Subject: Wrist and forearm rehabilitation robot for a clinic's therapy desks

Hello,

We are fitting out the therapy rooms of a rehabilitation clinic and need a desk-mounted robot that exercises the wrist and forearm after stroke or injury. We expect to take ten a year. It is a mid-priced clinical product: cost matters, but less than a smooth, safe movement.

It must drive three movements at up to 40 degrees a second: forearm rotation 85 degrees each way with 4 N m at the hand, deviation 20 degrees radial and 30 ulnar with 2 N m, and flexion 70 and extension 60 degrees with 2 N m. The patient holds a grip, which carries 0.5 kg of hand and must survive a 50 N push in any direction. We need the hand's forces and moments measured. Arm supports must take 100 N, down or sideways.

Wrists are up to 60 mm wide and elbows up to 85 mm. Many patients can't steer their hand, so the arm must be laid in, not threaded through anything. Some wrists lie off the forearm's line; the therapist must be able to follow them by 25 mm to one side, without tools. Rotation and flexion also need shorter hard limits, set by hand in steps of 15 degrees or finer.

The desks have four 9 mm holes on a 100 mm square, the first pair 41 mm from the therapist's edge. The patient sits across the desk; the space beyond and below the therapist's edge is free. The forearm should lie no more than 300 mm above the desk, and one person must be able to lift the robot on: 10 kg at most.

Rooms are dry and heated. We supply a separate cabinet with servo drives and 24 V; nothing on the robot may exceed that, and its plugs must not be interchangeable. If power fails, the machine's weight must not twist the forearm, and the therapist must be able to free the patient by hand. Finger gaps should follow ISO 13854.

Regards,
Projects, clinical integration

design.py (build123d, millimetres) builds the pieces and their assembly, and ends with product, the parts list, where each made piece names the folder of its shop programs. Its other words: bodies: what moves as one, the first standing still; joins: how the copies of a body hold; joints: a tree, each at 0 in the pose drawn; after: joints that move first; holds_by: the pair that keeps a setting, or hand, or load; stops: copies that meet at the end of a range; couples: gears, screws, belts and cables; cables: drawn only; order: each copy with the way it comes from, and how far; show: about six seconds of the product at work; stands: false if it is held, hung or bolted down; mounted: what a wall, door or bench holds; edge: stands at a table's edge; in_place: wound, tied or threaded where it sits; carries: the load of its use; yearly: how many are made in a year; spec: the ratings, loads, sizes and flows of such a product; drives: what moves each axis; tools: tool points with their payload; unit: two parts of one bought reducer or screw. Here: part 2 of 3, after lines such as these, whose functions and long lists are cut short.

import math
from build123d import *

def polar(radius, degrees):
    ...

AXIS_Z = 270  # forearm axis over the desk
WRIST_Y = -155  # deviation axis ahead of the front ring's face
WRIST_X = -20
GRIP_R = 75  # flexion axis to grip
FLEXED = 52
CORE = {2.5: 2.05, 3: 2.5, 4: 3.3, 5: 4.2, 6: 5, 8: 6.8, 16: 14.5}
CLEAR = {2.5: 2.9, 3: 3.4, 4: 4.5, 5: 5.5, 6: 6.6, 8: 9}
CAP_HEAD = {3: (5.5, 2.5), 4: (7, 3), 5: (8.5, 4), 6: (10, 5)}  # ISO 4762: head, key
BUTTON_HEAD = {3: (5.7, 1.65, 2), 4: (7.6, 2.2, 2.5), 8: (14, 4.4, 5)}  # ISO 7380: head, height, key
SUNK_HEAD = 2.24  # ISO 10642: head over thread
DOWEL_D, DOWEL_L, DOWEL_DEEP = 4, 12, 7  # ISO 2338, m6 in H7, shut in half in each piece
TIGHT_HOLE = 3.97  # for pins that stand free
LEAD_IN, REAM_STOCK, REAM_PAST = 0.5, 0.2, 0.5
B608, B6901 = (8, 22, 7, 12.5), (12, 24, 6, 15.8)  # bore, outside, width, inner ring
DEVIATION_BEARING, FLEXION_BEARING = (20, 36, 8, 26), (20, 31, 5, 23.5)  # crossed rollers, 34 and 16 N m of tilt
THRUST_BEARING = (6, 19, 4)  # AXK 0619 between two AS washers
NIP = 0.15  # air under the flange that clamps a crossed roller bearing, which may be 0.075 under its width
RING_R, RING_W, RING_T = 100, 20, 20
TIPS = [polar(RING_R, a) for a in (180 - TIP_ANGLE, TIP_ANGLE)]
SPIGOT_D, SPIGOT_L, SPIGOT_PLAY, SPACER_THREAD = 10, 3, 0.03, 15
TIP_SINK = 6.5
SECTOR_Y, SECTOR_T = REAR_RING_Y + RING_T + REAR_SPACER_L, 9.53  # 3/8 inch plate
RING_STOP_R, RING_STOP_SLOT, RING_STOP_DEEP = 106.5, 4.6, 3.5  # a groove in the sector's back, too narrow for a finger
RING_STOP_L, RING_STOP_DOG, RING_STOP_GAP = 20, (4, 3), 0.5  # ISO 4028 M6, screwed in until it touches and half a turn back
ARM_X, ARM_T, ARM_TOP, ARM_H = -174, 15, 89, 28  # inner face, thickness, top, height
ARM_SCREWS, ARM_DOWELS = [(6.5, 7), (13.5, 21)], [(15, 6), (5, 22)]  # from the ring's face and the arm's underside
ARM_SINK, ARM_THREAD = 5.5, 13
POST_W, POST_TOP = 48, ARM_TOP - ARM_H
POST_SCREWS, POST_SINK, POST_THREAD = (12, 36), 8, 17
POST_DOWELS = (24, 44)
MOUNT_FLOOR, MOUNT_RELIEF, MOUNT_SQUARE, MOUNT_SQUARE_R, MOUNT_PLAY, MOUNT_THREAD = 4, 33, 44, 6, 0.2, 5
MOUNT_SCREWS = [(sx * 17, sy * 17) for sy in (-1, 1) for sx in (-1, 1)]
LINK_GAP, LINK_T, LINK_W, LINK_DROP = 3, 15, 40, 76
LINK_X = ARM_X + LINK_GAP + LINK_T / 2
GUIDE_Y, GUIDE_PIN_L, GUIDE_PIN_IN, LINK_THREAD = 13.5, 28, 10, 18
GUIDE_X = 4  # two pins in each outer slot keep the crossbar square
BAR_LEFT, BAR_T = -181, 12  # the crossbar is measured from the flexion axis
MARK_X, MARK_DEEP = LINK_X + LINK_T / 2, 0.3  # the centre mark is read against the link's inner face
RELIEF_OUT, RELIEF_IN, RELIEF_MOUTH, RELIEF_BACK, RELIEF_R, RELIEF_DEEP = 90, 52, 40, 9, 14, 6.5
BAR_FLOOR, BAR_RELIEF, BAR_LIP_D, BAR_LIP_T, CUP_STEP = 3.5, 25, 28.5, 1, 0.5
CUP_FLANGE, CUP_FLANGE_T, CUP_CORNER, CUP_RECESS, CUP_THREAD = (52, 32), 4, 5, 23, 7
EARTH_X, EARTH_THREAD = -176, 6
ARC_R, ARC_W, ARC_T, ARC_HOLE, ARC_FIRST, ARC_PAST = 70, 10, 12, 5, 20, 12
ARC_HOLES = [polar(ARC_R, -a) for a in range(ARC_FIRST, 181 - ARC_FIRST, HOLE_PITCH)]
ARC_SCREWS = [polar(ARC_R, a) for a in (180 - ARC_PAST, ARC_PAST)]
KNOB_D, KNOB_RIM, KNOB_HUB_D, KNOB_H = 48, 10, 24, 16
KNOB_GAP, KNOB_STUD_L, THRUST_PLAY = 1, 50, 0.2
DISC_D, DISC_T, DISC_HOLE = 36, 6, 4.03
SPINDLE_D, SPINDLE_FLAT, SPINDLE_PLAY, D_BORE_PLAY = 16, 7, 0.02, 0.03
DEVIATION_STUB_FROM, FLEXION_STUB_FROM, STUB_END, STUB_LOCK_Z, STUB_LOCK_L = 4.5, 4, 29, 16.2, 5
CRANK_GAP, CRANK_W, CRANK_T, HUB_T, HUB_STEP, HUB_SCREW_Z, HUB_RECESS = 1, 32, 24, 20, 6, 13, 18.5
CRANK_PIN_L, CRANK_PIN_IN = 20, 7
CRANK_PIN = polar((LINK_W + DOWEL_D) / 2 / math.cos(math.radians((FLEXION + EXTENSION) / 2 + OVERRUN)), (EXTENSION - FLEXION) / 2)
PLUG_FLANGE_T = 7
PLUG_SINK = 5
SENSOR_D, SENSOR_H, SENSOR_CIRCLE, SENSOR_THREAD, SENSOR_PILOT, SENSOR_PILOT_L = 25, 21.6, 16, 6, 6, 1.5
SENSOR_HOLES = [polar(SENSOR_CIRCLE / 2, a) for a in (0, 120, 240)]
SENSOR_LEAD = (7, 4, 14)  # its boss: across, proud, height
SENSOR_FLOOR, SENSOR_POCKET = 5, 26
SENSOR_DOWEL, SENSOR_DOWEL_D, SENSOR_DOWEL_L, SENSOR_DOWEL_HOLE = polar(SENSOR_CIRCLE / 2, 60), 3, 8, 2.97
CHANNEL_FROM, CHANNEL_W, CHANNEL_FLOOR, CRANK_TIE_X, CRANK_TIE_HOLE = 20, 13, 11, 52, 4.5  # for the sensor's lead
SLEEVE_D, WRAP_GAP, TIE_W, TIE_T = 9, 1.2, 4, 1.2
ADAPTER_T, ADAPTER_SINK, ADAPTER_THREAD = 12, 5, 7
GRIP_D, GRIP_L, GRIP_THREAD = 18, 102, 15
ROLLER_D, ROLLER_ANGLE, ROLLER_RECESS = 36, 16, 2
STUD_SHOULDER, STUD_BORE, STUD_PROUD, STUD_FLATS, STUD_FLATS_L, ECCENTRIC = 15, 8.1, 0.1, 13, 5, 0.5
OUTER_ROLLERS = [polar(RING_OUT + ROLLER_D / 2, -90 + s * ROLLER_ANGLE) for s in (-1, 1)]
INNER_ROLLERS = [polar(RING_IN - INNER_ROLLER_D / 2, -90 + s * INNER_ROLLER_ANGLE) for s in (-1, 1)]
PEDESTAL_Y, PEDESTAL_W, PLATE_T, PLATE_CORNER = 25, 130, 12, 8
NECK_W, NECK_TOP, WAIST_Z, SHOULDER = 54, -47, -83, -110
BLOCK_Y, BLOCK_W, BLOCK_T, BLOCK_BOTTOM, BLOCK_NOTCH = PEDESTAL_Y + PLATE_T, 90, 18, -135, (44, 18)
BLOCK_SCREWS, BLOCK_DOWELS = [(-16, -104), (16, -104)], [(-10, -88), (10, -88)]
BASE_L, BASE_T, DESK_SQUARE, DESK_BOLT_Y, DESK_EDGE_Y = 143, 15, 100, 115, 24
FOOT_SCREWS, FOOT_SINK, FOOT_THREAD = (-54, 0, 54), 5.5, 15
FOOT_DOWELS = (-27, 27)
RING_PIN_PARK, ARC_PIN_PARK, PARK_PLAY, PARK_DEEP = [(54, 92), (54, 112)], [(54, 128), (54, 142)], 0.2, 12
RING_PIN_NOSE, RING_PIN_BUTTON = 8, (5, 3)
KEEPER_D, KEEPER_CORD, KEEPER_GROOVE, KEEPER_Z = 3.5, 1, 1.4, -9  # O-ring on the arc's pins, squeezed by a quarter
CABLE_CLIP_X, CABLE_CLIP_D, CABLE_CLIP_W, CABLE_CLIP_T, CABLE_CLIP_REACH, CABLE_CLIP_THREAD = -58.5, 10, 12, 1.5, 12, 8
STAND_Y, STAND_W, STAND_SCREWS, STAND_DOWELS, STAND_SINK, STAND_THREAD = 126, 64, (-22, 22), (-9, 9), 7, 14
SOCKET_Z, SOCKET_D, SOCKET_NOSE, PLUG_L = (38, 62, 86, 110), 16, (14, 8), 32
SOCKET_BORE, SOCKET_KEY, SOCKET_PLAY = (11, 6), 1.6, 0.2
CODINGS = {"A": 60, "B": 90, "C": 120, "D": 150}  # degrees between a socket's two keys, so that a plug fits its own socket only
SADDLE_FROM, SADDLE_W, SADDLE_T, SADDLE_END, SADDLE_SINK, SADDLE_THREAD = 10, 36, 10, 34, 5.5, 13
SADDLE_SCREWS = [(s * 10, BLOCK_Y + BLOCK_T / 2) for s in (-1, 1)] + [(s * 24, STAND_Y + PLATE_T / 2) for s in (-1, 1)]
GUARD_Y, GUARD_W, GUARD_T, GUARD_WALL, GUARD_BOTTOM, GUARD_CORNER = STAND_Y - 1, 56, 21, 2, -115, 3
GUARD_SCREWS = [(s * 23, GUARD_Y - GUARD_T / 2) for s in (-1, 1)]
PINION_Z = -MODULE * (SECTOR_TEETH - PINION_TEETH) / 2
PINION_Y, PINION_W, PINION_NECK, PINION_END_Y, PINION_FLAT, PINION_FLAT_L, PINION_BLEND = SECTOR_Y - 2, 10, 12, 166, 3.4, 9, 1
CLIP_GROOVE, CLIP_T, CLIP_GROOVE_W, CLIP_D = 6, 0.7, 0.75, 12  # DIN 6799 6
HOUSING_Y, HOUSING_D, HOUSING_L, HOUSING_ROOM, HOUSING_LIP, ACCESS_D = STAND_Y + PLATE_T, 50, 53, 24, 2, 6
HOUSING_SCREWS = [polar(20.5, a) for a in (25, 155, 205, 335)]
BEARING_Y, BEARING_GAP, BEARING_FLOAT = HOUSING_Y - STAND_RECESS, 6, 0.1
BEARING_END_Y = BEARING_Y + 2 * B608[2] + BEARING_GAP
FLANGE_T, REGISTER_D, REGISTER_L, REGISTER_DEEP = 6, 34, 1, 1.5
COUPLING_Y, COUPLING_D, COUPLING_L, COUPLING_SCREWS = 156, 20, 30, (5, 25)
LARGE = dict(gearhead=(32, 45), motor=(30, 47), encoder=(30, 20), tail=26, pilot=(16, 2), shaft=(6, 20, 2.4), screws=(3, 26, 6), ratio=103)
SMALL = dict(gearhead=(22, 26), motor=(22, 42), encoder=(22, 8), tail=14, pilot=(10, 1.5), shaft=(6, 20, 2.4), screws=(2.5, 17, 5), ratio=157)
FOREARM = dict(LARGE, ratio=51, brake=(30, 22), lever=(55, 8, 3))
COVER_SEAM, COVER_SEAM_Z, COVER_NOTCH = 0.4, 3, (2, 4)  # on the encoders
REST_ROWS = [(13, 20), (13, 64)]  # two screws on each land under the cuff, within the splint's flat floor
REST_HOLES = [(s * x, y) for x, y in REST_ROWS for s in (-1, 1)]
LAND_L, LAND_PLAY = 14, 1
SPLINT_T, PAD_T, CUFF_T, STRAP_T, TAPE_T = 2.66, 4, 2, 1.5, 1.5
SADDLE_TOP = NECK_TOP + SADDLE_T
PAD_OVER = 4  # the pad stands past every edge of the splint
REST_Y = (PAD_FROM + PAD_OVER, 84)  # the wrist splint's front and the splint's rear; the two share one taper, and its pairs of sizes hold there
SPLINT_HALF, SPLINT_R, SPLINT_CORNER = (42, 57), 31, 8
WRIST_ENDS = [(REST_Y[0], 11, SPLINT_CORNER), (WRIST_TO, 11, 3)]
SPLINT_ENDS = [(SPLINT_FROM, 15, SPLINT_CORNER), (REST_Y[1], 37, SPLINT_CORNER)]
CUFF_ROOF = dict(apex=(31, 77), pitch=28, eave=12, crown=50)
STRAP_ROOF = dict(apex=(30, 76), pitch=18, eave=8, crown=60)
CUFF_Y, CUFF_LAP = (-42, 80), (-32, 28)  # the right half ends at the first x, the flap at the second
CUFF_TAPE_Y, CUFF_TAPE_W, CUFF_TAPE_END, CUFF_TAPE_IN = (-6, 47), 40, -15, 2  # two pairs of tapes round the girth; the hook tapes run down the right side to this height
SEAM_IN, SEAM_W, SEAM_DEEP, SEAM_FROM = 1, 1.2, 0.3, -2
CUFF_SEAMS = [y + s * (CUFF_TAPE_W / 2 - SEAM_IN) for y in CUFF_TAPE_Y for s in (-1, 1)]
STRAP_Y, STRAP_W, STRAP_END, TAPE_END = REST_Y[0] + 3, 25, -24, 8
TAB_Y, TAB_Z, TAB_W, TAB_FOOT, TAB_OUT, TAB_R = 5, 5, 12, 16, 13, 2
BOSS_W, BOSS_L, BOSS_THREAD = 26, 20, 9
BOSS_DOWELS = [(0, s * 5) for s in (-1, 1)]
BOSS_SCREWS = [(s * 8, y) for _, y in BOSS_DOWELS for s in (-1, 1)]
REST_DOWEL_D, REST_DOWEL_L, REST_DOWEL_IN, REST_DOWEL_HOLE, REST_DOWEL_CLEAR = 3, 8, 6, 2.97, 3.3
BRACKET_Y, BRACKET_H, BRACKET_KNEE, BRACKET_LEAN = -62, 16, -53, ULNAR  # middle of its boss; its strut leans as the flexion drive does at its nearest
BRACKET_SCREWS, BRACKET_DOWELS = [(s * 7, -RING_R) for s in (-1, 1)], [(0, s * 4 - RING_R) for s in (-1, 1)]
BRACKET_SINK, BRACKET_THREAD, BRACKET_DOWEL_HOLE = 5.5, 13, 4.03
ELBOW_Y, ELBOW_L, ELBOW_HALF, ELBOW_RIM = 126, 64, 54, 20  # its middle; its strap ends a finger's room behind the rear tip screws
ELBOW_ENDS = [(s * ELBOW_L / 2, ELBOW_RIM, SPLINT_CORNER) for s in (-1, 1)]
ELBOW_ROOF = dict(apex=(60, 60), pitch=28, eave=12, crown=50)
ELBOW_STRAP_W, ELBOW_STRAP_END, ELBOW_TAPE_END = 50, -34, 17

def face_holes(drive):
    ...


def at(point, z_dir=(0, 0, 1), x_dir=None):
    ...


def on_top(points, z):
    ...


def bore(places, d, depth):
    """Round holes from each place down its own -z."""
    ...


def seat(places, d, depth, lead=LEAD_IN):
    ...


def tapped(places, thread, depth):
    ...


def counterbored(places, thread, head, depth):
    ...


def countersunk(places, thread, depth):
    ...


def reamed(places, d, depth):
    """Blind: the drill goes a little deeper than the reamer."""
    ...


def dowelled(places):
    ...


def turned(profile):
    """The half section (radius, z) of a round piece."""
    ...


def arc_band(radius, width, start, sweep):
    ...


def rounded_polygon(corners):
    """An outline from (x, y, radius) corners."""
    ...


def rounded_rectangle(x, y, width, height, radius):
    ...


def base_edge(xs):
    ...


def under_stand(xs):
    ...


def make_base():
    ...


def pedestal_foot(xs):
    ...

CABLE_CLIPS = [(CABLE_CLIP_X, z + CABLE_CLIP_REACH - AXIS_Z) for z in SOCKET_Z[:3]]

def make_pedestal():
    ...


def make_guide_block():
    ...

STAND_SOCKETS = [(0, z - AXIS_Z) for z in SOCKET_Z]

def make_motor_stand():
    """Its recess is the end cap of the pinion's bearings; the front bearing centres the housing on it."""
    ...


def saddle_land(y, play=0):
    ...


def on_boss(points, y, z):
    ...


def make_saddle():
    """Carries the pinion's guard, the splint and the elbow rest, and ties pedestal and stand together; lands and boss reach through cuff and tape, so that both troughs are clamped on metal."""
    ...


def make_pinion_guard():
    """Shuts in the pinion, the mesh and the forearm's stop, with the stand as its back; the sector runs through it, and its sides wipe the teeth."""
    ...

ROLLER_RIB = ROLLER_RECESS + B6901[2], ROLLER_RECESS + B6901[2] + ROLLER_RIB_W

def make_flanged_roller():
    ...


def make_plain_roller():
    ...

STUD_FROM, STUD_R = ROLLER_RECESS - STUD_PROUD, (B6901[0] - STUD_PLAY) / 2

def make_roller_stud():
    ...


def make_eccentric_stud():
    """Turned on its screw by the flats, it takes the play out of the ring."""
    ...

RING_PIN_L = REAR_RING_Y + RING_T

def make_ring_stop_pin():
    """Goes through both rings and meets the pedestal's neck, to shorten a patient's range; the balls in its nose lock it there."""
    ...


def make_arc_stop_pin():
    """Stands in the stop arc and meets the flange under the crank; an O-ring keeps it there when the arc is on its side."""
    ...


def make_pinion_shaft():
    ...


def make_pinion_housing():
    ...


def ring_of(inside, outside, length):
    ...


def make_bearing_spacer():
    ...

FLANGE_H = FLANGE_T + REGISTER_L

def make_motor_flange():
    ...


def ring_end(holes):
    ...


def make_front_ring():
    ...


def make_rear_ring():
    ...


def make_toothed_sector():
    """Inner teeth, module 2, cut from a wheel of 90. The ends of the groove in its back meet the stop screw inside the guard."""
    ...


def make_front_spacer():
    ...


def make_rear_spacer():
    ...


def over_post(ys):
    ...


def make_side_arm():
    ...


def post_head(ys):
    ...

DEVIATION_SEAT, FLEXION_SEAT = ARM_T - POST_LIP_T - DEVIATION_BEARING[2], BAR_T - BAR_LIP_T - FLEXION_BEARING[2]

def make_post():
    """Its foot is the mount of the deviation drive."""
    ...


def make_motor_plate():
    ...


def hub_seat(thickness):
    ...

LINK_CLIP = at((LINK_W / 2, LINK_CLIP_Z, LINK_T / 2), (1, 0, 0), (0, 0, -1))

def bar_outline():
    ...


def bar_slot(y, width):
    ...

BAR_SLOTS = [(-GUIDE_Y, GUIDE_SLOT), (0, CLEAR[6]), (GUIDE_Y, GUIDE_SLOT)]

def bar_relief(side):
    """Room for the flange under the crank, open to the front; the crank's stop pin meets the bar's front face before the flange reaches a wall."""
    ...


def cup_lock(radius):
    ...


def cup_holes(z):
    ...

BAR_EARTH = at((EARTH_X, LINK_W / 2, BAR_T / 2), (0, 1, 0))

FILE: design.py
def make_crossbar():
    with BuildPart() as bar:
        extrude(bar_outline(), BAR_T, dir=(0, 0, 1))
        for slot in BAR_SLOTS:
            extrude(bar_slot(*slot), BAR_T, dir=(0, 0, 1), mode=Mode.SUBTRACT)
        for side in (-1, 1):
            extrude(Plane.XY.offset(BAR_T) * bar_relief(side), RELIEF_DEEP, dir=(0, 0, -1), mode=Mode.SUBTRACT)
        bore([Pos(0, 0, BAR_T)], BAR_LIP_D, BAR_T)
        seat([at((0, 0, 0), (0, 0, -1))], FLEXION_BEARING[1], BAR_T - BAR_LIP_T)
        bore(on_top(ARC_SCREWS, BAR_T), CLEAR[5], BAR_T)
        bore([cup_lock(LINK_W / 2)], 3, (LINK_W - BAR_LIP_D) / 2)
        tapped(cup_holes(0), 3, CUP_THREAD)
        tapped([BAR_EARTH], 3, EARTH_THREAD)
        with BuildSketch(Plane.XZ):
            Polygon((MARK_X, BAR_T - MARK_DEEP), (MARK_X + MARK_DEEP, BAR_T), (MARK_X - MARK_DEEP, BAR_T), align=None)
        extrude(amount=LINK_W / 2, both=True, mode=Mode.SUBTRACT)
    return bar.part


CUP_R, CUP_TOP = (FLEXION_BEARING[1] - SPIGOT_PLAY) / 2, FLEXION_SEAT


def cup_outline():
    return rounded_rectangle(0, 0, *CUP_FLANGE, CUP_CORNER)


def make_motor_cup():
    """Its flange stands clear of the bar, so that the four screws clamp the flexion bearing's outer ring; the set screw in the bar's front takes up the spigot's play."""
    top = [Pos(0, 0, CUP_TOP)]
    with BuildPart() as cup:
        extrude(Plane.XY.offset(-NIP) * cup_outline(), CUP_FLANGE_T - NIP, dir=(0, 0, -1))
        with Locations(*top):
            Cylinder(CUP_R, CUP_TOP + NIP, align=(Align.CENTER, Align.CENTER, Align.MAX))
        bore(top, BAR_LIP_D, CUP_STEP)
        bore(top, BAR_RELIEF, CUP_TOP - BAR_FLOOR)
        bore(top, SMALL["pilot"][0], CUP_TOP)  # pilot and four M2.5 on a 17 circle of the 22 mm gearhead
        bore([Pos()], CUP_RECESS, CUP_FLANGE_T)
        countersunk(on_top(face_holes(SMALL), BAR_FLOOR), 2.5, BAR_FLOOR)
        countersunk(cup_holes(-CUP_FLANGE_T), 3, CUP_FLANGE_T)
    return cup.part


def arc_outline():
    return arc_band(ARC_R, ARC_W, 180 - ARC_PAST, 180 + 2 * ARC_PAST)


def make_stop_arc():
    with BuildPart() as arc:
        extrude(arc_outline(), ARC_T, dir=(0, 0, 1))
        seat(on_top(ARC_HOLES, ARC_T), ARC_HOLE, ARC_T, 0.3)
        bore(on_top(ARC_SCREWS, ARC_T), 5, ARC_T)
    return arc.part


THRUST_SEAT = THRUST_BEARING[1] + THRUST_PLAY, THRUST_BEARING[2] - KNOB_GAP
KNOB = [(0, -KNOB_H), (KNOB_D / 2 - 1, -KNOB_H), (KNOB_D / 2, 1 - KNOB_H), (KNOB_D / 2, KNOB_RIM - KNOB_H), (KNOB_HUB_D / 2, 0), (0, 0)]


def make_knob():
    """Turns on a needle thrust bearing, so that 2 N m by hand draws 3.8 kN."""
    with BuildPart() as knob:
        revolve(turned(KNOB), Axis.Z)
        seat([Pos()], *THRUST_SEAT, 0.3)
        bore([Pos()], 6, KNOB_H)
    return knob.part


DISC_HOLES = [(sx * GUIDE_X, sy * GUIDE_Y) for sx in (-1, 1) for sy in (-1, 1)]


def make_clamp_disc():
    with BuildPart() as disc:
        Cylinder(DISC_D / 2, DISC_T, align=(Align.CENTER, Align.CENTER, Align.MIN))
        bore([Pos(0, 0, DISC_T)], CLEAR[6], DISC_T)
        seat(on_top(DISC_HOLES, DISC_T), DISC_HOLE, DISC_T, 0.3)
    return disc.part


def crank_outline():
    with BuildSketch() as outline:
        SlotCenterPoint((GRIP_R / 2, 0), (GRIP_R, 0), CRANK_W)
    return outline.sketch


def crank_channel():
    with BuildSketch() as channel:
        SlotCenterPoint(((CHANNEL_FROM + CHANNEL_W / 2 + GRIP_R) / 2, 0), (GRIP_R, 0), CHANNEL_W)
    return channel.sketch


def under_sensor(points):
    return [at((GRIP_R + x, y, 0), (0, 0, -1)) for x, y in points]


LEAD_Z = SENSOR_FLOOR + SENSOR_LEAD[2]
CRANK_LOCK = at((0, -CRANK_W / 2, HUB_SCREW_Z), (0, -1, 0))
CRANK_TIE = at((CRANK_TIE_X, CRANK_W / 2, 2 * LEAD_Z - CRANK_T - TIE_T / 2), (0, 1, 0))


def make_crank():
    """The force sensor stands on the floor of a pocket, clear of its wall, so that the hand can touch the measuring side only."""
    with BuildPart() as crank:
        extrude(crank_outline(), CRANK_T, dir=(0, 0, 1))
        with Locations((HUB_STEP, 0, HUB_T)):
            Box(CRANK_W, CRANK_W + 2, CRANK_T, align=(Align.MAX, Align.CENTER, Align.MIN), mode=Mode.SUBTRACT)
        bore([Pos(0, 0, CRANK_T)], HUB_RECESS, CRANK_T - HUB_T)
        hub_seat(HUB_T)
        bore([CRANK_LOCK], 4, CRANK_W / 2)
        seat([Pos(GRIP_R, 0, CRANK_T)], SENSOR_POCKET, CRANK_T - SENSOR_FLOOR)
        extrude(Plane.XY.offset(CHANNEL_FLOOR) * crank_channel(), CRANK_T, dir=(0, 0, 1), mode=Mode.SUBTRACT)
        bore([CRANK_TIE], CRANK_TIE_HOLE, CRANK_W / 2)
        seat(under_sensor([(0, 0)]), SENSOR_PILOT, SENSOR_FLOOR, 0.3)
        seat(under_sensor([SENSOR_DOWEL]), SENSOR_DOWEL_HOLE, SENSOR_FLOOR, 0.3)
        bore(under_sensor(SENSOR_HOLES), CLEAR[3], SENSOR_FLOOR)
        reamed([at((*CRANK_PIN, 0), (0, 0, -1))], TIGHT_HOLE, CRANK_PIN_IN)
    return crank.part


PLUG_TOP, PILOT_R = SENSOR_FLOOR + SENSOR_PILOT_L, (SENSOR_PILOT - SPIGOT_PLAY) / 2
SENSOR_PLUG = [(0, -PLUG_FLANGE_T), (CRANK_W / 2 - 1, -PLUG_FLANGE_T), (CRANK_W / 2, 1 - PLUG_FLANGE_T), (CRANK_W / 2, 0), (PILOT_R, 0), (PILOT_R, PLUG_TOP - 0.3), (PILOT_R - 0.3, PLUG_TOP), (0, PLUG_TOP)]


def make_sensor_plug():
    """Its pilot passes through the crank and centres the sensor, which its three screws draw onto the pocket's floor; its flange meets the arc's pins."""
    with BuildPart() as plug:
        revolve(turned(SENSOR_PLUG), Axis.Z)
        counterbored([at((x, y, -PLUG_FLANGE_T), (0, 0, -1)) for x, y in SENSOR_HOLES], 3, PLUG_SINK, PLUG_FLANGE_T)
    return plug.part


GRIP_ADAPTER = [(0, -SENSOR_PILOT_L), (PILOT_R, -SENSOR_PILOT_L), (PILOT_R, 0), (SENSOR_D / 2, 0), (SENSOR_D / 2, ADAPTER_T - LEAD_IN), (SENSOR_D / 2 - LEAD_IN, ADAPTER_T), (0, ADAPTER_T)]


def make_grip_adapter():
    with BuildPart() as adapter:
        revolve(turned(GRIP_ADAPTER), Axis.Z)
        counterbored(on_top(SENSOR_HOLES, ADAPTER_T), 3, ADAPTER_SINK, ADAPTER_T)  # the sensor's tool face
        bore([Pos(0, 0, ADAPTER_T)], 6, ADAPTER_THREAD + 1)
        bore([Pos(0, 0, ADAPTER_T)], CORE[6], ADAPTER_T - 1)
    return adapter.part


GRIP = [(0, 0), (GRIP_D / 2, 0), (GRIP_D / 2, GRIP_L - LEAD_IN), (GRIP_D / 2 - LEAD_IN, GRIP_L), (0, GRIP_L)]


def make_grip():
    with BuildPart() as grip:
        revolve(turned(GRIP), Axis.Z)
        tapped([at((0, 0, 0), (0, 0, -1))], 6, GRIP_THREAD)
    return grip.part


# ================================================================ forearm rest
# A form is a tapered ring of flat sides, in turn about the forearm axis. Each side has the direction that it faces (degrees from +x toward +z),
# its distance from the axis at the wrist splint's front and at the splint's rear, and the radius of the bend to the next side.
def along(sizes, y):
    (y0, y1), (a, b) = REST_Y, sizes
    return a + (b - a) * (y - y0) / (y1 - y0)


def side_plane(form, side):
    facing, reach, _ = form[side]
    c, s = polar(1, facing)
    return Plane((c * along(reach, 0), 0, s * along(reach, 0)), z_dir=(c, along(reach, 0) - along(reach, 1), s))


def grown(form, by):
    """The form whose faces lie this much further out."""
    return {side: (facing, tuple(d + by * math.hypot(1, along(reach, 1) - along(reach, 0)) for d in reach), radius and radius + by) for side, (facing, reach, radius) in form.items()}


def roofed(form, apex, pitch, eave, crown):
    """An open form, closed over the arm."""
    reach = tuple(z * math.cos(math.radians(pitch)) for z in apex)
    return form | {"right": (*form["right"][:2], eave), "right slope": (90 - pitch, reach, crown), "left slope": (90 + pitch, reach, eave)}


SPLINT_BOTTOM = SADDLE_TOP + CUFF_T
SPLINT = {"left": (180, SPLINT_HALF, SPLINT_R), "bottom": (270, (-SPLINT_BOTTOM, -SPLINT_BOTTOM), SPLINT_R), "right": (0, SPLINT_HALF, 0)}
PAD, TAPE, STRAP = grown(SPLINT, -SPLINT_T), grown(SPLINT, TAPE_T), roofed(grown(SPLINT, TAPE_T + STRAP_T), **STRAP_ROOF)
CUFF = roofed(grown(SPLINT, CUFF_T), **CUFF_ROOF)
CUFF_FLAP = grown(CUFF, 2 * TAPE_T + CUFF_T) | {side: CUFF[side] for side in ("left", "bottom")}
ELBOW = SPLINT | {"left": (180, (ELBOW_HALF, ELBOW_HALF), SPLINT_R), "right": (0, (ELBOW_HALF, ELBOW_HALF), 0)}
ELBOW_PAD, ELBOW_TAPE, ELBOW_STRAP = grown(ELBOW, -SPLINT_T), grown(ELBOW, TAPE_T), roofed(grown(ELBOW, TAPE_T + STRAP_T), **ELBOW_ROOF)


def trough(form):
    sides, y = list(form), sum(REST_Y) / 2
    with BuildPart() as body:
        with Locations((0, y, 0)):
            Box(2 * RING_R, REST_Y[1] - REST_Y[0] + 4 * PAD_OVER, 2 * RING_R)
        for side in sides:
            split(bisect_by=side_plane(form, side), keep=Keep.BOTTOM)
        for side, following in zip(sides, sides[1:] + sides[:1]):
            if form[side][2]:
                planes = side_plane(form, side), side_plane(form, following)
                fillet(min(body.edges(), key=lambda edge: sum(abs(p.to_local_coords(edge.center()).Z) for p in planes)), form[side][2])
    return body.part


def slab(x, y, z):
    with BuildPart() as block:
        with Locations((x[0], y[0], z[0])):
            Box(x[1] - x[0], y[1] - y[0], z[1] - z[0], align=Align.MIN)
    return block.part


def skin(form, keep):
    """What lies inside keep of the trough's outside."""
    return [f for face in trough(form).faces() if abs(face.normal_at().Y) < 0.9 for common in [face & keep] if common for f in common.faces()]


def splint_skin(form, ends, over=0):
    (y0, front, r0), (y1, rear, r1) = ends
    side = rounded_polygon([(y0 - over, -RING_R, 0), (y1 + over, -RING_R, 0), (y1 + over, rear + over, r1 + over), (y0 - over, front + over, r0 + over)])
    with BuildPart() as keep:
        extrude(Plane.YZ * side, RING_R, both=True)
    return skin(form, keep.part)


def sheet_of(faces, thickness):
    return Solid.thicken(Shell(faces), -thickness)


SPLINT_FLOOR = SPLINT_BOTTOM + SPLINT_T
SPLINT_SCREWS = on_top(REST_HOLES, SPLINT_FLOOR)


def make_splint():
    """A fixed open trough under the cuff, 83 wide inside its pad at the front and 100 at the rear; it carries the upper half of the forearm."""
    shell = sheet_of(splint_skin(SPLINT, SPLINT_ENDS), SPLINT_T)
    with BuildPart() as splint:
        add(shell)
        countersunk(SPLINT_SCREWS, 3, SPLINT_T)
    return splint.part


def pad_of(form, ends):
    """Closed-cell foam with a peel-off adhesive back, laid unbroken over the sunk screws."""
    shell = sheet_of(splint_skin(form, ends, PAD_OVER), PAD_T)
    with BuildPart() as pad:
        add(shell)
    return pad.part


def make_splint_pad():
    return pad_of(PAD, SPLINT_ENDS)


def bracket_outline():
    front, back, low, high = BRACKET_Y - BOSS_L / 2, BRACKET_Y + BOSS_L / 2, -RING_R - BRACKET_H / 2, -RING_R + BRACKET_H / 2
    lean, inner_knee = math.tan(math.radians(BRACKET_LEAN)), BRACKET_KNEE - BRACKET_H / 2
    under = [(front, SPLINT_BOTTOM, 0), (front, BRACKET_KNEE, PLATE_CORNER), (front + (BRACKET_KNEE - low) * lean, low, PLATE_CORNER), (0, low, 0)]
    over = [(0, high, 0), (back + (inner_knee - high) * lean, high, PLATE_CORNER), (back, inner_knee, PLATE_CORNER), (back, SPLINT_BOTTOM, 0)]
    return rounded_polygon(under + over)


def bracket_foot(holes):
    return [at((0, z, BOSS_W / 2 + x), (1, 0, 0)) for x, z in holes]


def bracket_boss(holes):
    return [at((BRACKET_Y + y, SPLINT_BOTTOM, BOSS_W / 2 + x), (0, 1, 0)) for x, y in holes]


def make_wrist_bracket():
    """Carries the wrist splint on the front ring; it runs forward past rollers and cuff before it rises."""
    with BuildPart() as bracket:
        extrude(bracket_outline(), BOSS_W, dir=(0, 0, 1))
        tapped(bracket_foot(BRACKET_SCREWS), 5, BRACKET_THREAD)
        dowelled(bracket_foot(BRACKET_DOWELS))
        tapped(bracket_boss(BOSS_SCREWS), 3, BOSS_THREAD)
        reamed(bracket_boss(BOSS_DOWELS), REST_DOWEL_HOLE, REST_DOWEL_IN)
    return bracket.part


def trough_on_boss(form, ends, y):
    shell = sheet_of(splint_skin(form, ends), SPLINT_T)
    with BuildPart() as rest:
        add(shell)
        countersunk(on_boss(BOSS_SCREWS, y, SPLINT_FLOOR), 3, SPLINT_T)
        bore(on_boss(BOSS_DOWELS, y, SPLINT_FLOOR), REST_DOWEL_CLEAR, SPLINT_T)
    return rest.part


def make_wrist_splint():
    """Turns with the ring, so that the strapped end of the forearm turns with the hand. It is 72 wide inside its pad, and takes the reaction of the wrist."""
    return trough_on_boss(SPLINT, WRIST_ENDS, BRACKET_Y)


def make_wrist_pad():
    return pad_of(PAD, WRIST_ENDS)


def make_elbow_rest():
    """Fixed inside the toothed sector; with its strap it leads the outstretched arm through the rings' bore until it is past all that turns."""
    return trough_on_boss(ELBOW, ELBOW_ENDS, 0)


def make_elbow_pad():
    return pad_of(ELBOW_PAD, ELBOW_ENDS)


def cuff_skins():
    """The right half, which lies on the arm, and the left half, whose flap closes over it with hook and loop."""
    far = RING_R
    right = slab((0, far), CUFF_Y, (-far, far)) + slab((CUFF_LAP[0], 0), CUFF_Y, (0, far))
    left = slab((-far, 0), CUFF_Y, (-far, far)) + slab((0, CUFF_LAP[1]), CUFF_Y, (0, far))
    return skin(CUFF, right), skin(CUFF_FLAP, left)


def seam_zone(y):
    """A stitch line along a loop tape's edge, over the flap."""
    return slab((-RING_R, CUFF_LAP[1] + 1), (y - SEAM_W / 2, y + SEAM_W / 2), (SEAM_FROM, RING_R))

CUFF_WINDOWS = [y for _, y in REST_ROWS if y > CUFF_Y[0]]


def make_cuff():
    right, left = (sheet_of(faces, CUFF_T) for faces in cuff_skins())
    under = trough(grown(CUFF_FLAP, -SEAM_DEEP))
    flap = left - [seam_zone(y) - under for y in CUFF_SEAMS]
    with BuildPart() as cuff:
        add([right, flap])
        for y in CUFF_WINDOWS:
            extrude(Plane.XY.offset(SADDLE_TOP) * saddle_land(y, LAND_PLAY), CUFF_T, dir=(0, 0, 1), mode=Mode.SUBTRACT)
    return cuff.part


def band_skin(form, z):
    return skin(form, slab((-RING_R, RING_R), (STRAP_Y, STRAP_Y + STRAP_W), z))


def strap_skin():
    return band_skin(STRAP, (STRAP_END, RING_R))


def make_wrist_strap():
    """Webbing with a loop face: its right end is sewn to the hook tape; its left end is pressed on at any length, and peels off."""
    shell = sheet_of(strap_skin(), STRAP_T)
    with BuildPart() as strap:
        add(shell)
    return strap.part


def make_strap_tape():
    """Stuck round the underside of the wrist splint."""
    shell = sheet_of(band_skin(TAPE, (-RING_R, TAPE_END)), TAPE_T)
    with BuildPart() as tape:
        add(shell)
    return tape.part


def elbow_band(form, z):
    return skin(form, slab((-RING_R, RING_R), (-ELBOW_STRAP_W / 2, ELBOW_STRAP_W / 2), z))


def elbow_strap_skin():
    return elbow_band(ELBOW_STRAP, (ELBOW_STRAP_END, RING_R))


def make_elbow_strap():
    """Holds the upper arm down in the elbow rest, so that it can't rise into the rings' opening; it closes like the wrist strap."""
    shell = sheet_of(elbow_strap_skin(), STRAP_T)
    with BuildPart() as strap:
        add(shell)
    return strap.part


def make_elbow_tape():
    """Stuck round the underside of the elbow rest, with a window for the saddle's boss."""
    shell = sheet_of(elbow_band(ELBOW_TAPE, (-RING_R, ELBOW_TAPE_END)), TAPE_T)
    window = rounded_rectangle(0, 0, BOSS_W + 2 * LAND_PLAY, BOSS_L + 2 * LAND_PLAY, LAND_PLAY)
    with BuildPart() as tape:
        add(shell)
        extrude(Plane.XY.offset(SADDLE_TOP) * window, CUFF_T, dir=(0, 0, 1), mode=Mode.SUBTRACT)
    return tape.part


def cuff_tape(layer, y, x, low):
    shell = sheet_of(skin(grown(CUFF, layer * TAPE_T), slab(x, (y - CUFF_TAPE_W / 2, y + CUFF_TAPE_W / 2), (low, RING_R))), TAPE_T)
    with BuildPart() as tape:
        add(shell)
    return tape.part


def make_cuff_hook_tape(y):
    """Round the girth, from the end of the right half down its side: the flap can be drawn 55 tighter with its whole lap, or let out by 30."""
    return cuff_tape(1, y, (CUFF_LAP[0], RING_R), CUFF_TAPE_END)


def make_cuff_loop_tape():
    """Under the flap's end."""
    return cuff_tape(2, CUFF_TAPE_Y[0], (CUFF_LAP[0], CUFF_LAP[1] - CUFF_TAPE_IN), 0)


def make_cuff_tab():
    t = CUFF_T
    section = rounded_polygon([(0, 0, TAB_R + t), (TAB_FOOT, 0, 0), (TAB_FOOT, t, 0), (t, t, TAB_R), (t, TAB_OUT, 0), (0, TAB_OUT, 0)])
    with BuildPart() as tab:
        extrude(Plane.XZ * section, TAB_W / 2, both=True)
    return tab.part


# ================================================================ bought parts
def hex_socket(z, key, depth):
    with BuildSketch(Plane.XY.offset(z)) as socket:
        RegularPolygon(key / 2, 6, major_radius=False)
    extrude(socket.sketch, depth, dir=(0, 0, -1), mode=Mode.SUBTRACT)


def shank(d, length):
    c = min(0.6, 0.12 * d)
    return [(0, -length), (d / 2 - c, -length), (d / 2, c - length)]


def make_cap_screw(d, length):
    head, key = CAP_HEAD[d]
    with BuildPart() as screw:
        revolve(turned(shank(d, length) + [(d / 2, 0), (head / 2, 0), (head / 2, 0.9 * d), (head / 2 - 0.1 * d, d), (0, d)]), Axis.Z)
        hex_socket(d, key, 0.55 * d)
    return screw.part


def make_button_screw(d, length):
    head, height, key = BUTTON_HEAD[d]
    with BuildPart() as screw:
        with BuildSketch(Plane.XZ):
            with BuildLine():
                Polyline((0.6 * key, height), (0, height), *shank(d, length), (d / 2, 0), (head / 2, 0), (head / 2, 0.15 * height))
                RadiusArc((head / 2, 0.15 * height), (0.6 * key, height), -0.6 * head)
            make_face()
        revolve(axis=Axis.Z)
        hex_socket(height, key, 0.6 * height)
    return screw.part


def make_sunk_screw(d, length):
    head = SUNK_HEAD * d
    with BuildPart() as screw:
        revolve(turned(shank(d, length) + [(d / 2, (d - head) / 2), (head / 2, 0), (0, 0)]), Axis.Z)
        hex_socket(0, 0.65 * d, 0.44 * d)
    return screw.part


def make_set_screw(d, length):
    with BuildPart() as screw:
        revolve(turned(shank(d, length) + [(d / 2, 0), (0, 0)]), Axis.Z)
        hex_socket(0, d / 2, 0.39 * length)
    return screw.part


def make_dog_screw(d, length, dog):
    """Its shoulder is on z = 0, and its dog points to -z."""
    top = length - dog[1]
    with BuildPart() as screw:
        revolve(turned(shank(*dog) + [(dog[0] / 2, 0), (d / 2, (d - dog[0]) / 2), (d / 2, top), (0, top)]), Axis.Z)
        hex_socket(top, d / 2, 0.6 * d)
    return screw.part


def make_o_ring():
    with BuildPart() as ring:
        Torus((KEEPER_D + KEEPER_CORD) / 2, KEEPER_CORD / 2)
    return ring.part


def make_cable_clip():
    """Its screw is on z; the loop lies along x."""
    r, loop = CABLE_CLIP_D / 2 + CABLE_CLIP_T, (-CABLE_CLIP_REACH, CABLE_CLIP_D / 2 + CABLE_CLIP_T)
    with BuildPart() as clip:
        with BuildSketch(Plane.YZ):
            with Locations((loop[0], 0)):
                Rectangle(CABLE_CLIP_REACH + 5, CABLE_CLIP_T, align=(Align.MIN, Align.MIN))
            with Locations(loop):
                Circle(r)
                Circle(CABLE_CLIP_D / 2, mode=Mode.SUBTRACT)
        extrude(amount=CABLE_CLIP_W / 2, both=True)
        bore([Pos(0, 0, CABLE_CLIP_T)], CLEAR[4], CABLE_CLIP_T)
    return clip.part


def make_rod(d, length):
    with BuildPart() as rod:
        revolve(turned(shank(d, length) + [(d / 2, 0), (0, 0)]), Axis.Z)
    return rod.part


def make_dowel(length, d=DOWEL_D):
    r, c = d / 2, d / 10
    with BuildPart() as dowel:
        revolve(turned([(0, 0), (r - c, 0), (r, c), (r, length - c), (r - c, length), (0, length)]), Axis.Z)
    return dowel.part


def make_inner_ring(bearing):
    return ring_of(bearing[0], bearing[3], bearing[2])


def make_outer_ring(bearing):
    """With its balls or rollers and their shields, which lie just under the rings' faces."""
    _, outside, width, inner = bearing
    r0, r1, r2, c = inner / 2 + 0.05, (3 * outside + inner) / 8, outside / 2, 0.3
    with BuildPart() as ring:
        revolve(turned([(r0, c), (r1, c), (r1, 0), (r2, 0), (r2, width), (r1, width), (r1, width - c), (r0, width - c)]), Axis.Z)
    return ring.part


def make_e_clip():
    with BuildPart() as clip:
        with BuildSketch():
            Circle(CLIP_D / 2)
            Circle(CLIP_GROOVE / 2, mode=Mode.SUBTRACT)
            Rectangle(CLIP_D, 0.88 * CLIP_GROOVE, align=(Align.MIN, Align.CENTER), mode=Mode.SUBTRACT)
        extrude(amount=CLIP_T)
    return clip.part


def make_coupling():
    with BuildPart() as coupling:
        Cylinder(COUPLING_D / 2, COUPLING_L, align=(Align.CENTER, Align.CENTER, Align.MIN))
        bore([Pos(0, 0, COUPLING_L)], LARGE["shaft"][0], COUPLING_L)
        bore([at((0, 0, 0), (0, 0, -1))], B608[0] + D_BORE_PLAY, PINION_END_Y - COUPLING_Y + 0.5)
        bore([at((COUPLING_D / 2, 0, z), (1, 0, 0)) for z in COUPLING_SCREWS], 4, COUPLING_D / 2)
    return coupling.part


# A gearmotor has its gearhead's face on z = 0 and its shaft along +z.
def drive_ends(drive):
    gearhead, motor, encoder = (drive[part][1] for part in ("gearhead", "motor", "encoder"))
    return -gearhead, -gearhead - motor, -gearhead - motor - encoder


def make_gearhead(drive):
    r, back, (pilot, proud), (thread, _, deep), shaft = drive["gearhead"][0] / 2, drive_ends(drive)[0], drive["pilot"], drive["screws"], drive["shaft"][0] / 2 + 0.03
    p = (pilot - SPIGOT_PLAY) / 2
    with BuildPart() as case:
        revolve(turned([(shaft, proud), (p, proud), (p, 0), (r, 0), (r, back), (r - 2.5, back), (r - 2.5, -deep - 2), (shaft, -deep - 2)]), Axis.Z)
        bore(on_top(face_holes(drive), 0), thread, deep)
    return case.part


def make_gearhead_output(drive):
    """The planet stages and the shaft."""
    r, back, front, (d, length, flat) = drive["gearhead"][0] / 2 - 2.6, drive_ends(drive)[0] + 0.2, -drive["screws"][2] - 2.05, drive["shaft"]
    with BuildPart() as output:
        revolve(turned([(0, length), (d / 2 - 0.3, length), (d / 2, length - 0.3), (d / 2, front), (r, front), (r, back), (0.3 * r + 0.1, back), (0.3 * r + 0.1, back + 7), (0, back + 7)]), Axis.Z)
        with Locations((flat, 0, drive["pilot"][1] + 0.5)):
            Box(d, d, length, align=(Align.MIN, Align.CENTER, Align.MIN), mode=Mode.SUBTRACT)
    return output.part


def make_stator(drive):
    r, (front, back, _), shaft = drive["motor"][0] / 2, drive_ends(drive), drive["shaft"][0] / 3 + 0.03
    with BuildPart() as stator:
        revolve(turned([(shaft, front), (r, front), (r, back), (shaft, back), (shaft, back + 5), (r / 2, back + 5), (r / 2, front - 5), (shaft, front - 5)]), Axis.Z)
    return stator.part


def make_rotor(drive):
    """Sun pinion, magnet and the encoder's wheel on one shaft."""
    (front, back, _), shaft = drive_ends(drive), drive["shaft"][0] / 3
    sun, magnet, wheel = 0.3 * (drive["gearhead"][0] / 2 - 2.6), drive["motor"][0] / 4 - 0.3, drive["encoder"][0] / 2 - 3
    steps = [(sun, front + 6.5, front + 0.05), (shaft, front + 0.05, front - 5.05), (magnet, front - 5.05, back + 5.05), (shaft, back + 5.05, back - 3.5), (wheel, back - 3.5, back - 4.5)]
    with BuildPart() as rotor:
        revolve(turned([(0, front + 6.5), *[(r, z) for r, *ends in steps for z in ends], (0, back - 4.5)]), Axis.Z)
    return rotor.part


def make_encoder(drive):
    (d, length), (_, front, back), tail = drive["encoder"], drive_ends(drive), drive["tail"]
    with BuildPart() as encoder:
        with BuildSketch(Plane.XY.offset(back)) as outline:
            Circle(d / 2)
            Rectangle(d, tail, align=(Align.CENTER, Align.MAX))
            fillet(outline.vertices().group_by(Axis.Y)[0], 2)
        extrude(amount=length)
        fillet(encoder.faces().sort_by(Axis.Z)[0].edges(), 1)
        bore([Pos(0, 0, front)], d - 4, 6)
        with BuildSketch(Plane.XY.offset(front - COVER_SEAM_Z)):
            add(outline.sketch_local)
            offset(outline.sketch_local, -COVER_SEAM, mode=Mode.SUBTRACT)
        extrude(amount=COVER_SEAM, mode=Mode.SUBTRACT)
        with Locations((-d / 2, 0, back)):
            Box(2, *COVER_NOTCH, align=(Align.CENTER, Align.CENTER, Align.MIN), mode=Mode.SUBTRACT)
    return encoder.part


def make_brake(drive):
    """Closed by its springs; opened by 24 V, or for as long as its release lever is pulled."""
    (d, length), front = drive["brake"], drive_ends(drive)[2]
    with BuildPart() as brake:
        with Locations((0, 0, front)):
            Cylinder(d / 2, length, align=(Align.CENTER, Align.CENTER, Align.MAX))
        chamfer(brake.edges().sort_by(Axis.Z)[0], 1)
        with Locations((0, 0, front - length / 2)):
            Box(*drive["lever"], align=(Align.MIN, Align.CENTER, Align.CENTER))
    return brake.part


def make_force_sensor():
    with BuildPart() as sensor:
        Cylinder(SENSOR_D / 2, SENSOR_H, align=(Align.CENTER, Align.CENTER, Align.MIN))
        with Locations(at((0, 0, SENSOR_LEAD[2]), (-1, 0, 0))):
            Cylinder(SENSOR_LEAD[0] / 2, SENSOR_D / 2 + SENSOR_LEAD[1], align=(Align.CENTER, Align.CENTER, Align.MIN))
        bore(on_top(SENSOR_HOLES, SENSOR_H) + [at((x, y, 0), (0, 0, -1)) for x, y in SENSOR_HOLES], 3, SENSOR_THREAD)
        bore([Pos(0, 0, SENSOR_H), at((0, 0, 0), (0, 0, -1))], SENSOR_PILOT, SENSOR_PILOT_L + 0.5)
        bore([at((*SENSOR_DOWEL, 0), (0, 0, -1))], SENSOR_DOWEL_D + 0.02, SENSOR_DOWEL_L - SENSOR_FLOOR + 0.5)
    return sensor.part


def keyed_insert(coding, play=0):
    """The section of a plug's insert with its two keyways, which is also the room in its socket."""
    with BuildSketch() as insert:
        Circle((SOCKET_BORE[0] - play) / 2)
        with PolarLocations(SOCKET_BORE[0] / 2, 2, -CODINGS[coding] / 2, CODINGS[coding], endpoint=True):
            Rectangle(2 + play, SOCKET_KEY + play, mode=Mode.SUBTRACT)
    return insert.sketch


def make_socket(coding):
    """The cabinet's cable goes on behind the flange, the arm's plug on the nose; both ends have the same keys."""
    (nose, reach), r = SOCKET_NOSE, SOCKET_D / 2
    with BuildPart() as socket:
        revolve(turned([(0, -PLATE_T - reach), (nose / 2, -PLATE_T - reach), (nose / 2, -PLATE_T), (r, -PLATE_T), (r, 0), (nose / 2, 0), (nose / 2, 3 + reach), (0, 3 + reach)]), Axis.Z)
        with BuildSketch():
            RegularPolygon(10, 6, major_radius=False)
        extrude(amount=3)
        for z in (-PLATE_T - reach, 3 + reach - SOCKET_BORE[1]):
            extrude(Plane.XY.offset(z) * keyed_insert(coding), SOCKET_BORE[1], dir=(0, 0, 1), mode=Mode.SUBTRACT)
    return socket.part


def make_plug(coding):
    nose, reach = SOCKET_NOSE
    with BuildPart() as plug:
        revolve(turned([(nose / 2, 0), (9.5, 0), (9.5, 12), (8, 12), (8, 22), (5, PLUG_L), (0, PLUG_L), (0, reach), (nose / 2, reach)]), Axis.Z)
        extrude(Plane.XY.offset(reach) * keyed_insert(coding, SOCKET_PLAY), SOCKET_BORE[1] - SOCKET_PLAY, dir=(0, 0, -1))
    return plug.part


def tie_round(inside, reach, head):
    """A band round this outline, with its head on +x."""
    with BuildSketch() as band:
        offset(inside, TIE_T)
        add(inside, mode=Mode.SUBTRACT)
    with BuildPart() as tie:
        extrude(band.sketch, TIE_W / 2, both=True)
        with Locations((reach, 0)):
            Box(*head, align=(Align.MIN, Align.CENTER, Align.CENTER))
    return tie.part


TIE_HEAD, LARGE_TIE_HEAD = (4, 5, 6), (5, 7, 10)


def make_cable_tie(d, lead, head=TIE_HEAD):
    """Round a motor of d and, along +x, a lead that lies on it."""
    with BuildSketch() as inside:
        with BuildLine():
            CenterArc((0, 0), d / 2, 0, 360)
        make_face()
        lean = math.degrees(math.acos((d - lead) / (d + lead)))
        over = Vector((d + lead) / 2, 0)
        Polygon(polar(d / 2, -lean), over + polar(lead / 2, -lean), over + polar(lead / 2, lean), polar(d / 2, lean), align=None)
        with Locations(over):
            Circle(lead / 2)
    return tie_round(inside.sketch, d / 2 + lead, head)


def make_crank_tie():
    """Round the sensor's lead and, along +x, the wall of the crank's channel."""
    r = CRANK_T - LEAD_Z
    with BuildSketch() as inside:
        Circle(r)
        Rectangle(CRANK_W / 2, 2 * r, align=(Align.MIN, Align.CENTER))
    return tie_round(inside.sketch, CRANK_W / 2, TIE_HEAD)


RIBBON_PLUG, RIBBON_PLUG_ANGLE = (24, 9, 5), -116


def make_ribbon_plug():
    length, width, height = RIBBON_PLUG
    with BuildPart() as plug:
        Box(length, width, height, align=(Align.CENTER, Align.CENTER, Align.MAX))
        with Locations((0, -width / 2, -height)):
            Box(length - 8, 3, 3, mode=Mode.SUBTRACT)
    return plug.part


# ================================================================ places
X, Y, Z = Vector(1, 0, 0), Vector(0, 1, 0), Vector(0, 0, 1)
CENTRE = Pos(0, 0, AXIS_Z)
BAR_Z = AXIS_Z - LINK_DROP - BAR_T


def facing(y, x=0, z=0):
    """A frame about the forearm axis whose z looks at the viewer."""
    return at((x, y, AXIS_Z + z), -Y, X)


def backward(y, x=0, z=0):
    return at((x, y, AXIS_Z + z), Y, X)


def inward(place, depth):
    return place * Pos(0, 0, -depth)


PEDESTAL, BLOCK, STAND = facing(BLOCK_Y), facing(BLOCK_Y + BLOCK_T), facing(HOUSING_Y)
FRONT_RING = facing(RING_T)
ARM = Pos(ARM_X - ARM_T, 0, AXIS_Z + POST_TOP)
POST = at((ARM_X - ARM_T, WRIST_Y, AXIS_Z), X, Y)
LINK = POST * Pos(0, 0, ARM_T + LINK_GAP)
BAR = Pos(WRIST_X, WRIST_Y, BAR_Z)
SWUNG = BAR * Rot(0, 0, FLEXED - 90)
CRANK = SWUNG * Pos(0, 0, BAR_T + CRANK_GAP)
SENSOR = CRANK * Pos(GRIP_R, 0, SENSOR_FLOOR)
DISC = Pos(LINK_X, WRIST_Y, BAR_Z - DISC_T)
KNOB_AT = DISC * Pos(0, 0, -KNOB_GAP)
ADAPTER = SENSOR * Pos(0, 0, SENSOR_H)
HOUSING = backward(HOUSING_Y, 0, PINION_Z)
FOREARM_DRIVE = facing(HOUSING_Y + HOUSING_L + FLANGE_T, 0, PINION_Z)
COUPLING = backward(COUPLING_Y, 0, PINION_Z)
FLEXION_DRIVE = BAR * Rot(0, 0, 180)
CLIP_PLACES = [at((x, BLOCK_Y, AXIS_Z + z), Y, -X) for x, z in CABLE_CLIPS] + [LINK * LINK_CLIP]
SOCKETS, PLUGS = ({coding: frame(y, x, z) for coding, (x, z) in zip(CODINGS, STAND_SOCKETS)} for frame, y in ((backward, HOUSING_Y), (facing, STAND_Y)))
# outer front, outer rear, inner front, inner rear; left before right
ROLLERS = [frame(y, x, z) for pair in (OUTER_ROLLERS, INNER_ROLLERS) for frame, y in ((backward, 0), (facing, RING_PIN_L)) for x, z in pair]
ECCENTRICS = [place * Rot(0, 0, 180 if place.position.X < 0 else 0) for place in ROLLERS[4:]]
TIE_X, YELLOW_TIE_Z = -254, -33
RING_STOP = backward(SECTOR_Y + SECTOR_T + RING_STOP_GAP, 0, -RING_STOP_R)
LOOP_TAPES = [CENTRE * Pos(0, y - CUFF_TAPE_Y[0], along(CUFF_ROOF["apex"], y) - along(CUFF_ROOF["apex"], CUFF_TAPE_Y[0])) for y in CUFF_TAPE_Y]
BRACKET, ELBOW_REST = at((-BOSS_W / 2, 0, AXIS_Z), X, Y), Pos(0, ELBOW_Y, AXIS_Z)
TAB_WALL = side_plane(CUFF, "left").z_dir
TAB = CENTRE * at((-along(CUFF["left"][1], TAB_Y), TAB_Y, TAB_Z), TAB_WALL, TAB_WALL.cross(Z))

if __name__ == "__main__":
    dowel, m5x20, m5x16 = make_dowel(DOWEL_L), make_cap_screw(5, 20), make_cap_screw(5, 16)
    flanged_roller, plain_roller, roller_stud, eccentric_stud, roller_screw = make_flanged_roller(), make_plain_roller(), make_roller_stud(), make_eccentric_stud(), make_button_screw(8, 35)
    inner, outer = ({b: make(b) for b in (B608, B6901, DEVIATION_BEARING, FLEXION_BEARING)} for make in (make_inner_ring, make_outer_ring))
    front_spacer, rear_spacer, loop_tape = make_front_spacer(), make_rear_spacer(), make_cuff_loop_tape()
    ring_pin, arc_pin, guide_pin = make_ring_stop_pin(), make_arc_stop_pin(), make_dowel(GUIDE_PIN_L)
    m6x20, m6x25, m6x35, m6x70, m4x70 = (make_cap_screw(*size) for size in ((6, 20), (6, 25), (6, 35), (6, 70), (4, 70)))
    m3x12, m4x6, m5x5 = make_cap_screw(3, 12), make_set_screw(4, 6), make_set_screw(5, STUB_LOCK_L)
    m3x12_sunk, m3x10_sunk, m3x8_sunk, m25x8_sunk, m8x12_sunk = (make_sunk_screw(*size) for size in ((3, 12), (3, 10), (3, 8), (2.5, 8), (8, 12)))
    m5x25, rest_dowel = make_cap_screw(5, 25), make_dowel(REST_DOWEL_L, REST_DOWEL_D)
    keeper, cable_clip, m4x8 = make_o_ring(), make_cable_clip(), make_button_screw(4, 8)
    assembly = Compound(children=[
        Pos() * make_base(),  # Base-1
        PEDESTAL * make_pedestal(),  # Pedestal-1
        BLOCK * make_guide_block(),  # Guide block-1
        STAND * make_motor_stand(),  # Motor stand-1
        Pos(0, 0, AXIS_Z + NECK_TOP) * make_saddle(),  # Saddle-1
        facing(GUARD_Y) * make_pinion_guard(),  # Pinion guard-1
        *[inward(p, DOWEL_L / 2) * dowel for p in base_edge(FOOT_DOWELS)],  # Foot dowel
        *[BLOCK * p * dowel for p in on_top(BLOCK_DOWELS, BLOCK_T - DOWEL_L / 2)],  # Block dowel
        *[p * dowel for p in on_top(under_stand(STAND_DOWELS), BASE_T - DOWEL_L / 2)],  # Stand dowel
        *[PEDESTAL * p * m5x20 for p in on_top(pedestal_foot(FOOT_SCREWS) + BLOCK_SCREWS, PLATE_T - FOOT_SINK)],  # Pedestal screw
        *[at((x, y, STAND_SINK), -Z) * m6x20 for x, y in under_stand(STAND_SCREWS)],  # Stand screw
        *[p * m5x16 for p in on_top(SADDLE_SCREWS + GUARD_SCREWS, AXIS_Z + SADDLE_TOP - SADDLE_SINK)],  # Saddle screw
        *[p * flanged_roller for p in ROLLERS[:4]],  # Flanged roller
        *[p * plain_roller for p in ROLLERS[4:]],  # Plain roller
        *[p * roller_stud for p in ROLLERS[:4]],  # Roller stud
        *[p * eccentric_stud for p in ECCENTRICS],  # Eccentric stud
        *[p * at((0, 0, STUD_FROM), -Z) * roller_screw for p in ROLLERS[:4] + [e * Pos(ECCENTRIC, 0) for e in ECCENTRICS]],  # Roller screw
        *[p * Pos(0, 0, z) * inner[B6901] for p in ROLLERS for z in (ROLLER_RECESS, ROLLER_RIB[1])],  # Roller bearing inner
        *[p * Pos(0, 0, z) * outer[B6901] for p in ROLLERS for z in (ROLLER_RECESS, ROLLER_RIB[1])],  # Roller bearing outer
        backward(PINION_Y, 0, PINION_Z) * make_pinion_shaft(),  # Pinion shaft-1
        *[backward(y, 0, PINION_Z) * inner[B608] for y in (BEARING_Y, BEARING_END_Y - B608[2])],  # Pinion bearing inner
        *[backward(y, 0, PINION_Z) * outer[B608] for y in (BEARING_Y, BEARING_END_Y - B608[2])],  # Pinion bearing outer
        backward(BEARING_Y + B608[2], 0, PINION_Z) * make_bearing_spacer(),  # Bearing spacer-1
        backward(BEARING_END_Y, 0, PINION_Z) * make_e_clip(),  # Pinion clip-1
        HOUSING * make_pinion_housing(),  # Pinion housing-1
        COUPLING * make_coupling(),  # Coupling-1
        *[COUPLING * at((flat + 6, 0, z), X) * m4x6 for flat, z in zip((PINION_FLAT, LARGE["shaft"][2]), COUPLING_SCREWS)],  # Coupling screw
        FOREARM_DRIVE * make_motor_flange(),  # Motor flange-1
        *[FOREARM_DRIVE * p * m3x12_sunk for p in on_top(face_holes(LARGE), FLANGE_H)],  # Flange screw
        *[HOUSING * p * m4x70 for p in on_top(HOUSING_SCREWS, HOUSING_L + FLANGE_T)],  # Housing screw
        FOREARM_DRIVE * make_gearhead(FOREARM),  # Forearm gearhead-1
        FOREARM_DRIVE * make_gearhead_output(FOREARM),  # Forearm gearhead output-1
        FOREARM_DRIVE * make_stator(FOREARM),  # Forearm stator-1
        FOREARM_DRIVE * make_rotor(FOREARM),  # Forearm rotor-1
        FOREARM_DRIVE * make_encoder(FOREARM),  # Forearm encoder-1
        FOREARM_DRIVE * make_brake(FOREARM),  # Forearm brake-1
        RING_STOP * make_dog_screw(6, RING_STOP_L, RING_STOP_DOG),  # Forearm stop screw-1
        *[p * cable_clip for p in CLIP_PLACES],  # Cable clip
        *[p * Pos(0, 0, CABLE_CLIP_T) * m4x8 for p in CLIP_PLACES],  # Clip screw
        SOCKETS["A"] * make_socket("A"),  # Socket A-1
        SOCKETS["B"] * make_socket("B"),  # Socket B-1
        SOCKETS["C"] * make_socket("C"),  # Socket C-1
        SOCKETS["D"] * make_socket("D"),  # Socket D-1
        PLUGS["A"] * make_plug("A"),  # Plug A-1
        PLUGS["B"] * make_plug("B"),  # Plug B-1
        PLUGS["C"] * make_plug("C"),  # Plug C-1
        PLUGS["D"] * make_plug("D"),  # Plug D-1
        *[p * ring_pin for p in on_top(RING_PIN_PARK, BASE_T - PARK_DEEP + RING_PIN_L + RING_PIN_NOSE)],  # Ring stop pin
        *[p * arc_pin for p in on_top(ARC_PIN_PARK, BASE_T)],  # Arc stop pin
        *[p * keeper for p in on_top(ARC_PIN_PARK, BASE_T + KEEPER_Z)],  # Pin keeper
        CENTRE * make_splint(),  # Splint-1
        CENTRE * make_splint_pad(),  # Splint pad-1
        CENTRE * make_cuff(),  # Cuff-1
        TAB * make_cuff_tab(),  # Cuff tab-1
        CENTRE * make_cuff_hook_tape(CUFF_TAPE_Y[0]),  # Cuff hook tape-1
        CENTRE * make_cuff_hook_tape(CUFF_TAPE_Y[1]),  # Cuff rear hook tape-1
        *[p * loop_tape for p in LOOP_TAPES],  # Cuff loop tape
        CENTRE * make_strap_tape(),  # Strap hook tape-1
        CENTRE * make_wrist_strap(),  # Wrist strap-1
        *[CENTRE * p * m3x10_sunk for p in SPLINT_SCREWS + on_boss(BOSS_SCREWS, BRACKET_Y, SPLINT_FLOOR) + on_boss(BOSS_SCREWS, ELBOW_Y, SPLINT_FLOOR)],  # Splint screw
        *[CENTRE * p * rest_dowel for y in (BRACKET_Y, ELBOW_Y) for p in on_boss(BOSS_DOWELS, y, SPLINT_BOTTOM - REST_DOWEL_IN)],  # Rest dowel
        ELBOW_REST * make_elbow_rest(),  # Elbow rest-1
        ELBOW_REST * make_elbow_pad(),  # Elbow pad-1
        ELBOW_REST * make_elbow_tape(),  # Elbow hook tape-1
        ELBOW_REST * make_elbow_strap(),  # Elbow strap-1
        FRONT_RING * make_front_ring(),  # Front ring-1
        BRACKET * make_wrist_bracket(),  # Wrist bracket-1
        *[BRACKET * inward(p, DOWEL_L / 2) * dowel for p in bracket_foot(BRACKET_DOWELS)],  # Bracket dowel
        *[backward(RING_T - BRACKET_SINK, x, z) * m5x25 for x, z in BRACKET_SCREWS],  # Bracket screw
        CENTRE * make_wrist_splint(),  # Wrist splint-1
        CENTRE * make_wrist_pad(),  # Wrist pad-1

        facing(RING_PIN_L) * make_rear_ring(),  # Rear ring-1
        facing(SECTOR_Y + SECTOR_T) * make_toothed_sector(),  # Toothed sector-1
        *[backward(RING_T, x, z) * front_spacer for x, z in TIPS],  # Front spacer
        *[backward(RING_PIN_L, x, z) * rear_spacer for x, z in TIPS],  # Rear spacer
        *[facing(TIP_SINK, x, z) * m6x25 for x, z in TIPS],  # Front tip screw
        *[backward(SECTOR_Y + SECTOR_T, x, z) * m6x70 for x, z in TIPS],  # Rear tip screw
        ARM * make_side_arm(),  # Side arm-1
        *[FRONT_RING * inward(p, DOWEL_L / 2) * dowel for p in ring_end(ARM_DOWELS)],  # Arm dowel
        *[ARM * at((ARM_SINK, y, z), -X) * m5x20 for y, z in ARM_SCREWS],  # Arm screw
        POST * make_post(),  # Post-1
        *[POST * inward(p, DOWEL_L / 2) * dowel for p in post_head(POST_DOWELS)],  # Post dowel
        *[ARM * p * m6x35 for p in on_top(over_post(POST_SCREWS), ARM_H - POST_SINK)],  # Post screw
        *[POST * p * m3x8_sunk for p in on_top(face_holes(LARGE), MOUNT_FLOOR)],  # Mount screw
        POST * make_motor_plate(),  # Motor plate-1
        *[POST * at((x, y, 0), -Z) * m3x8_sunk for x, y in MOUNT_SCREWS],  # Plate screw
        POST * make_gearhead(LARGE),  # Deviation gearhead-1
        POST * make_gearhead_output(LARGE),  # Deviation gearhead output-1
        POST * make_stator(LARGE),  # Deviation stator-1
        POST * make_rotor(LARGE),  # Deviation rotor-1
        POST * make_encoder(LARGE),  # Deviation encoder-1
        POST * Pos(0, 0, DEVIATION_SEAT) * inner[DEVIATION_BEARING],  # Deviation bearing inner-1
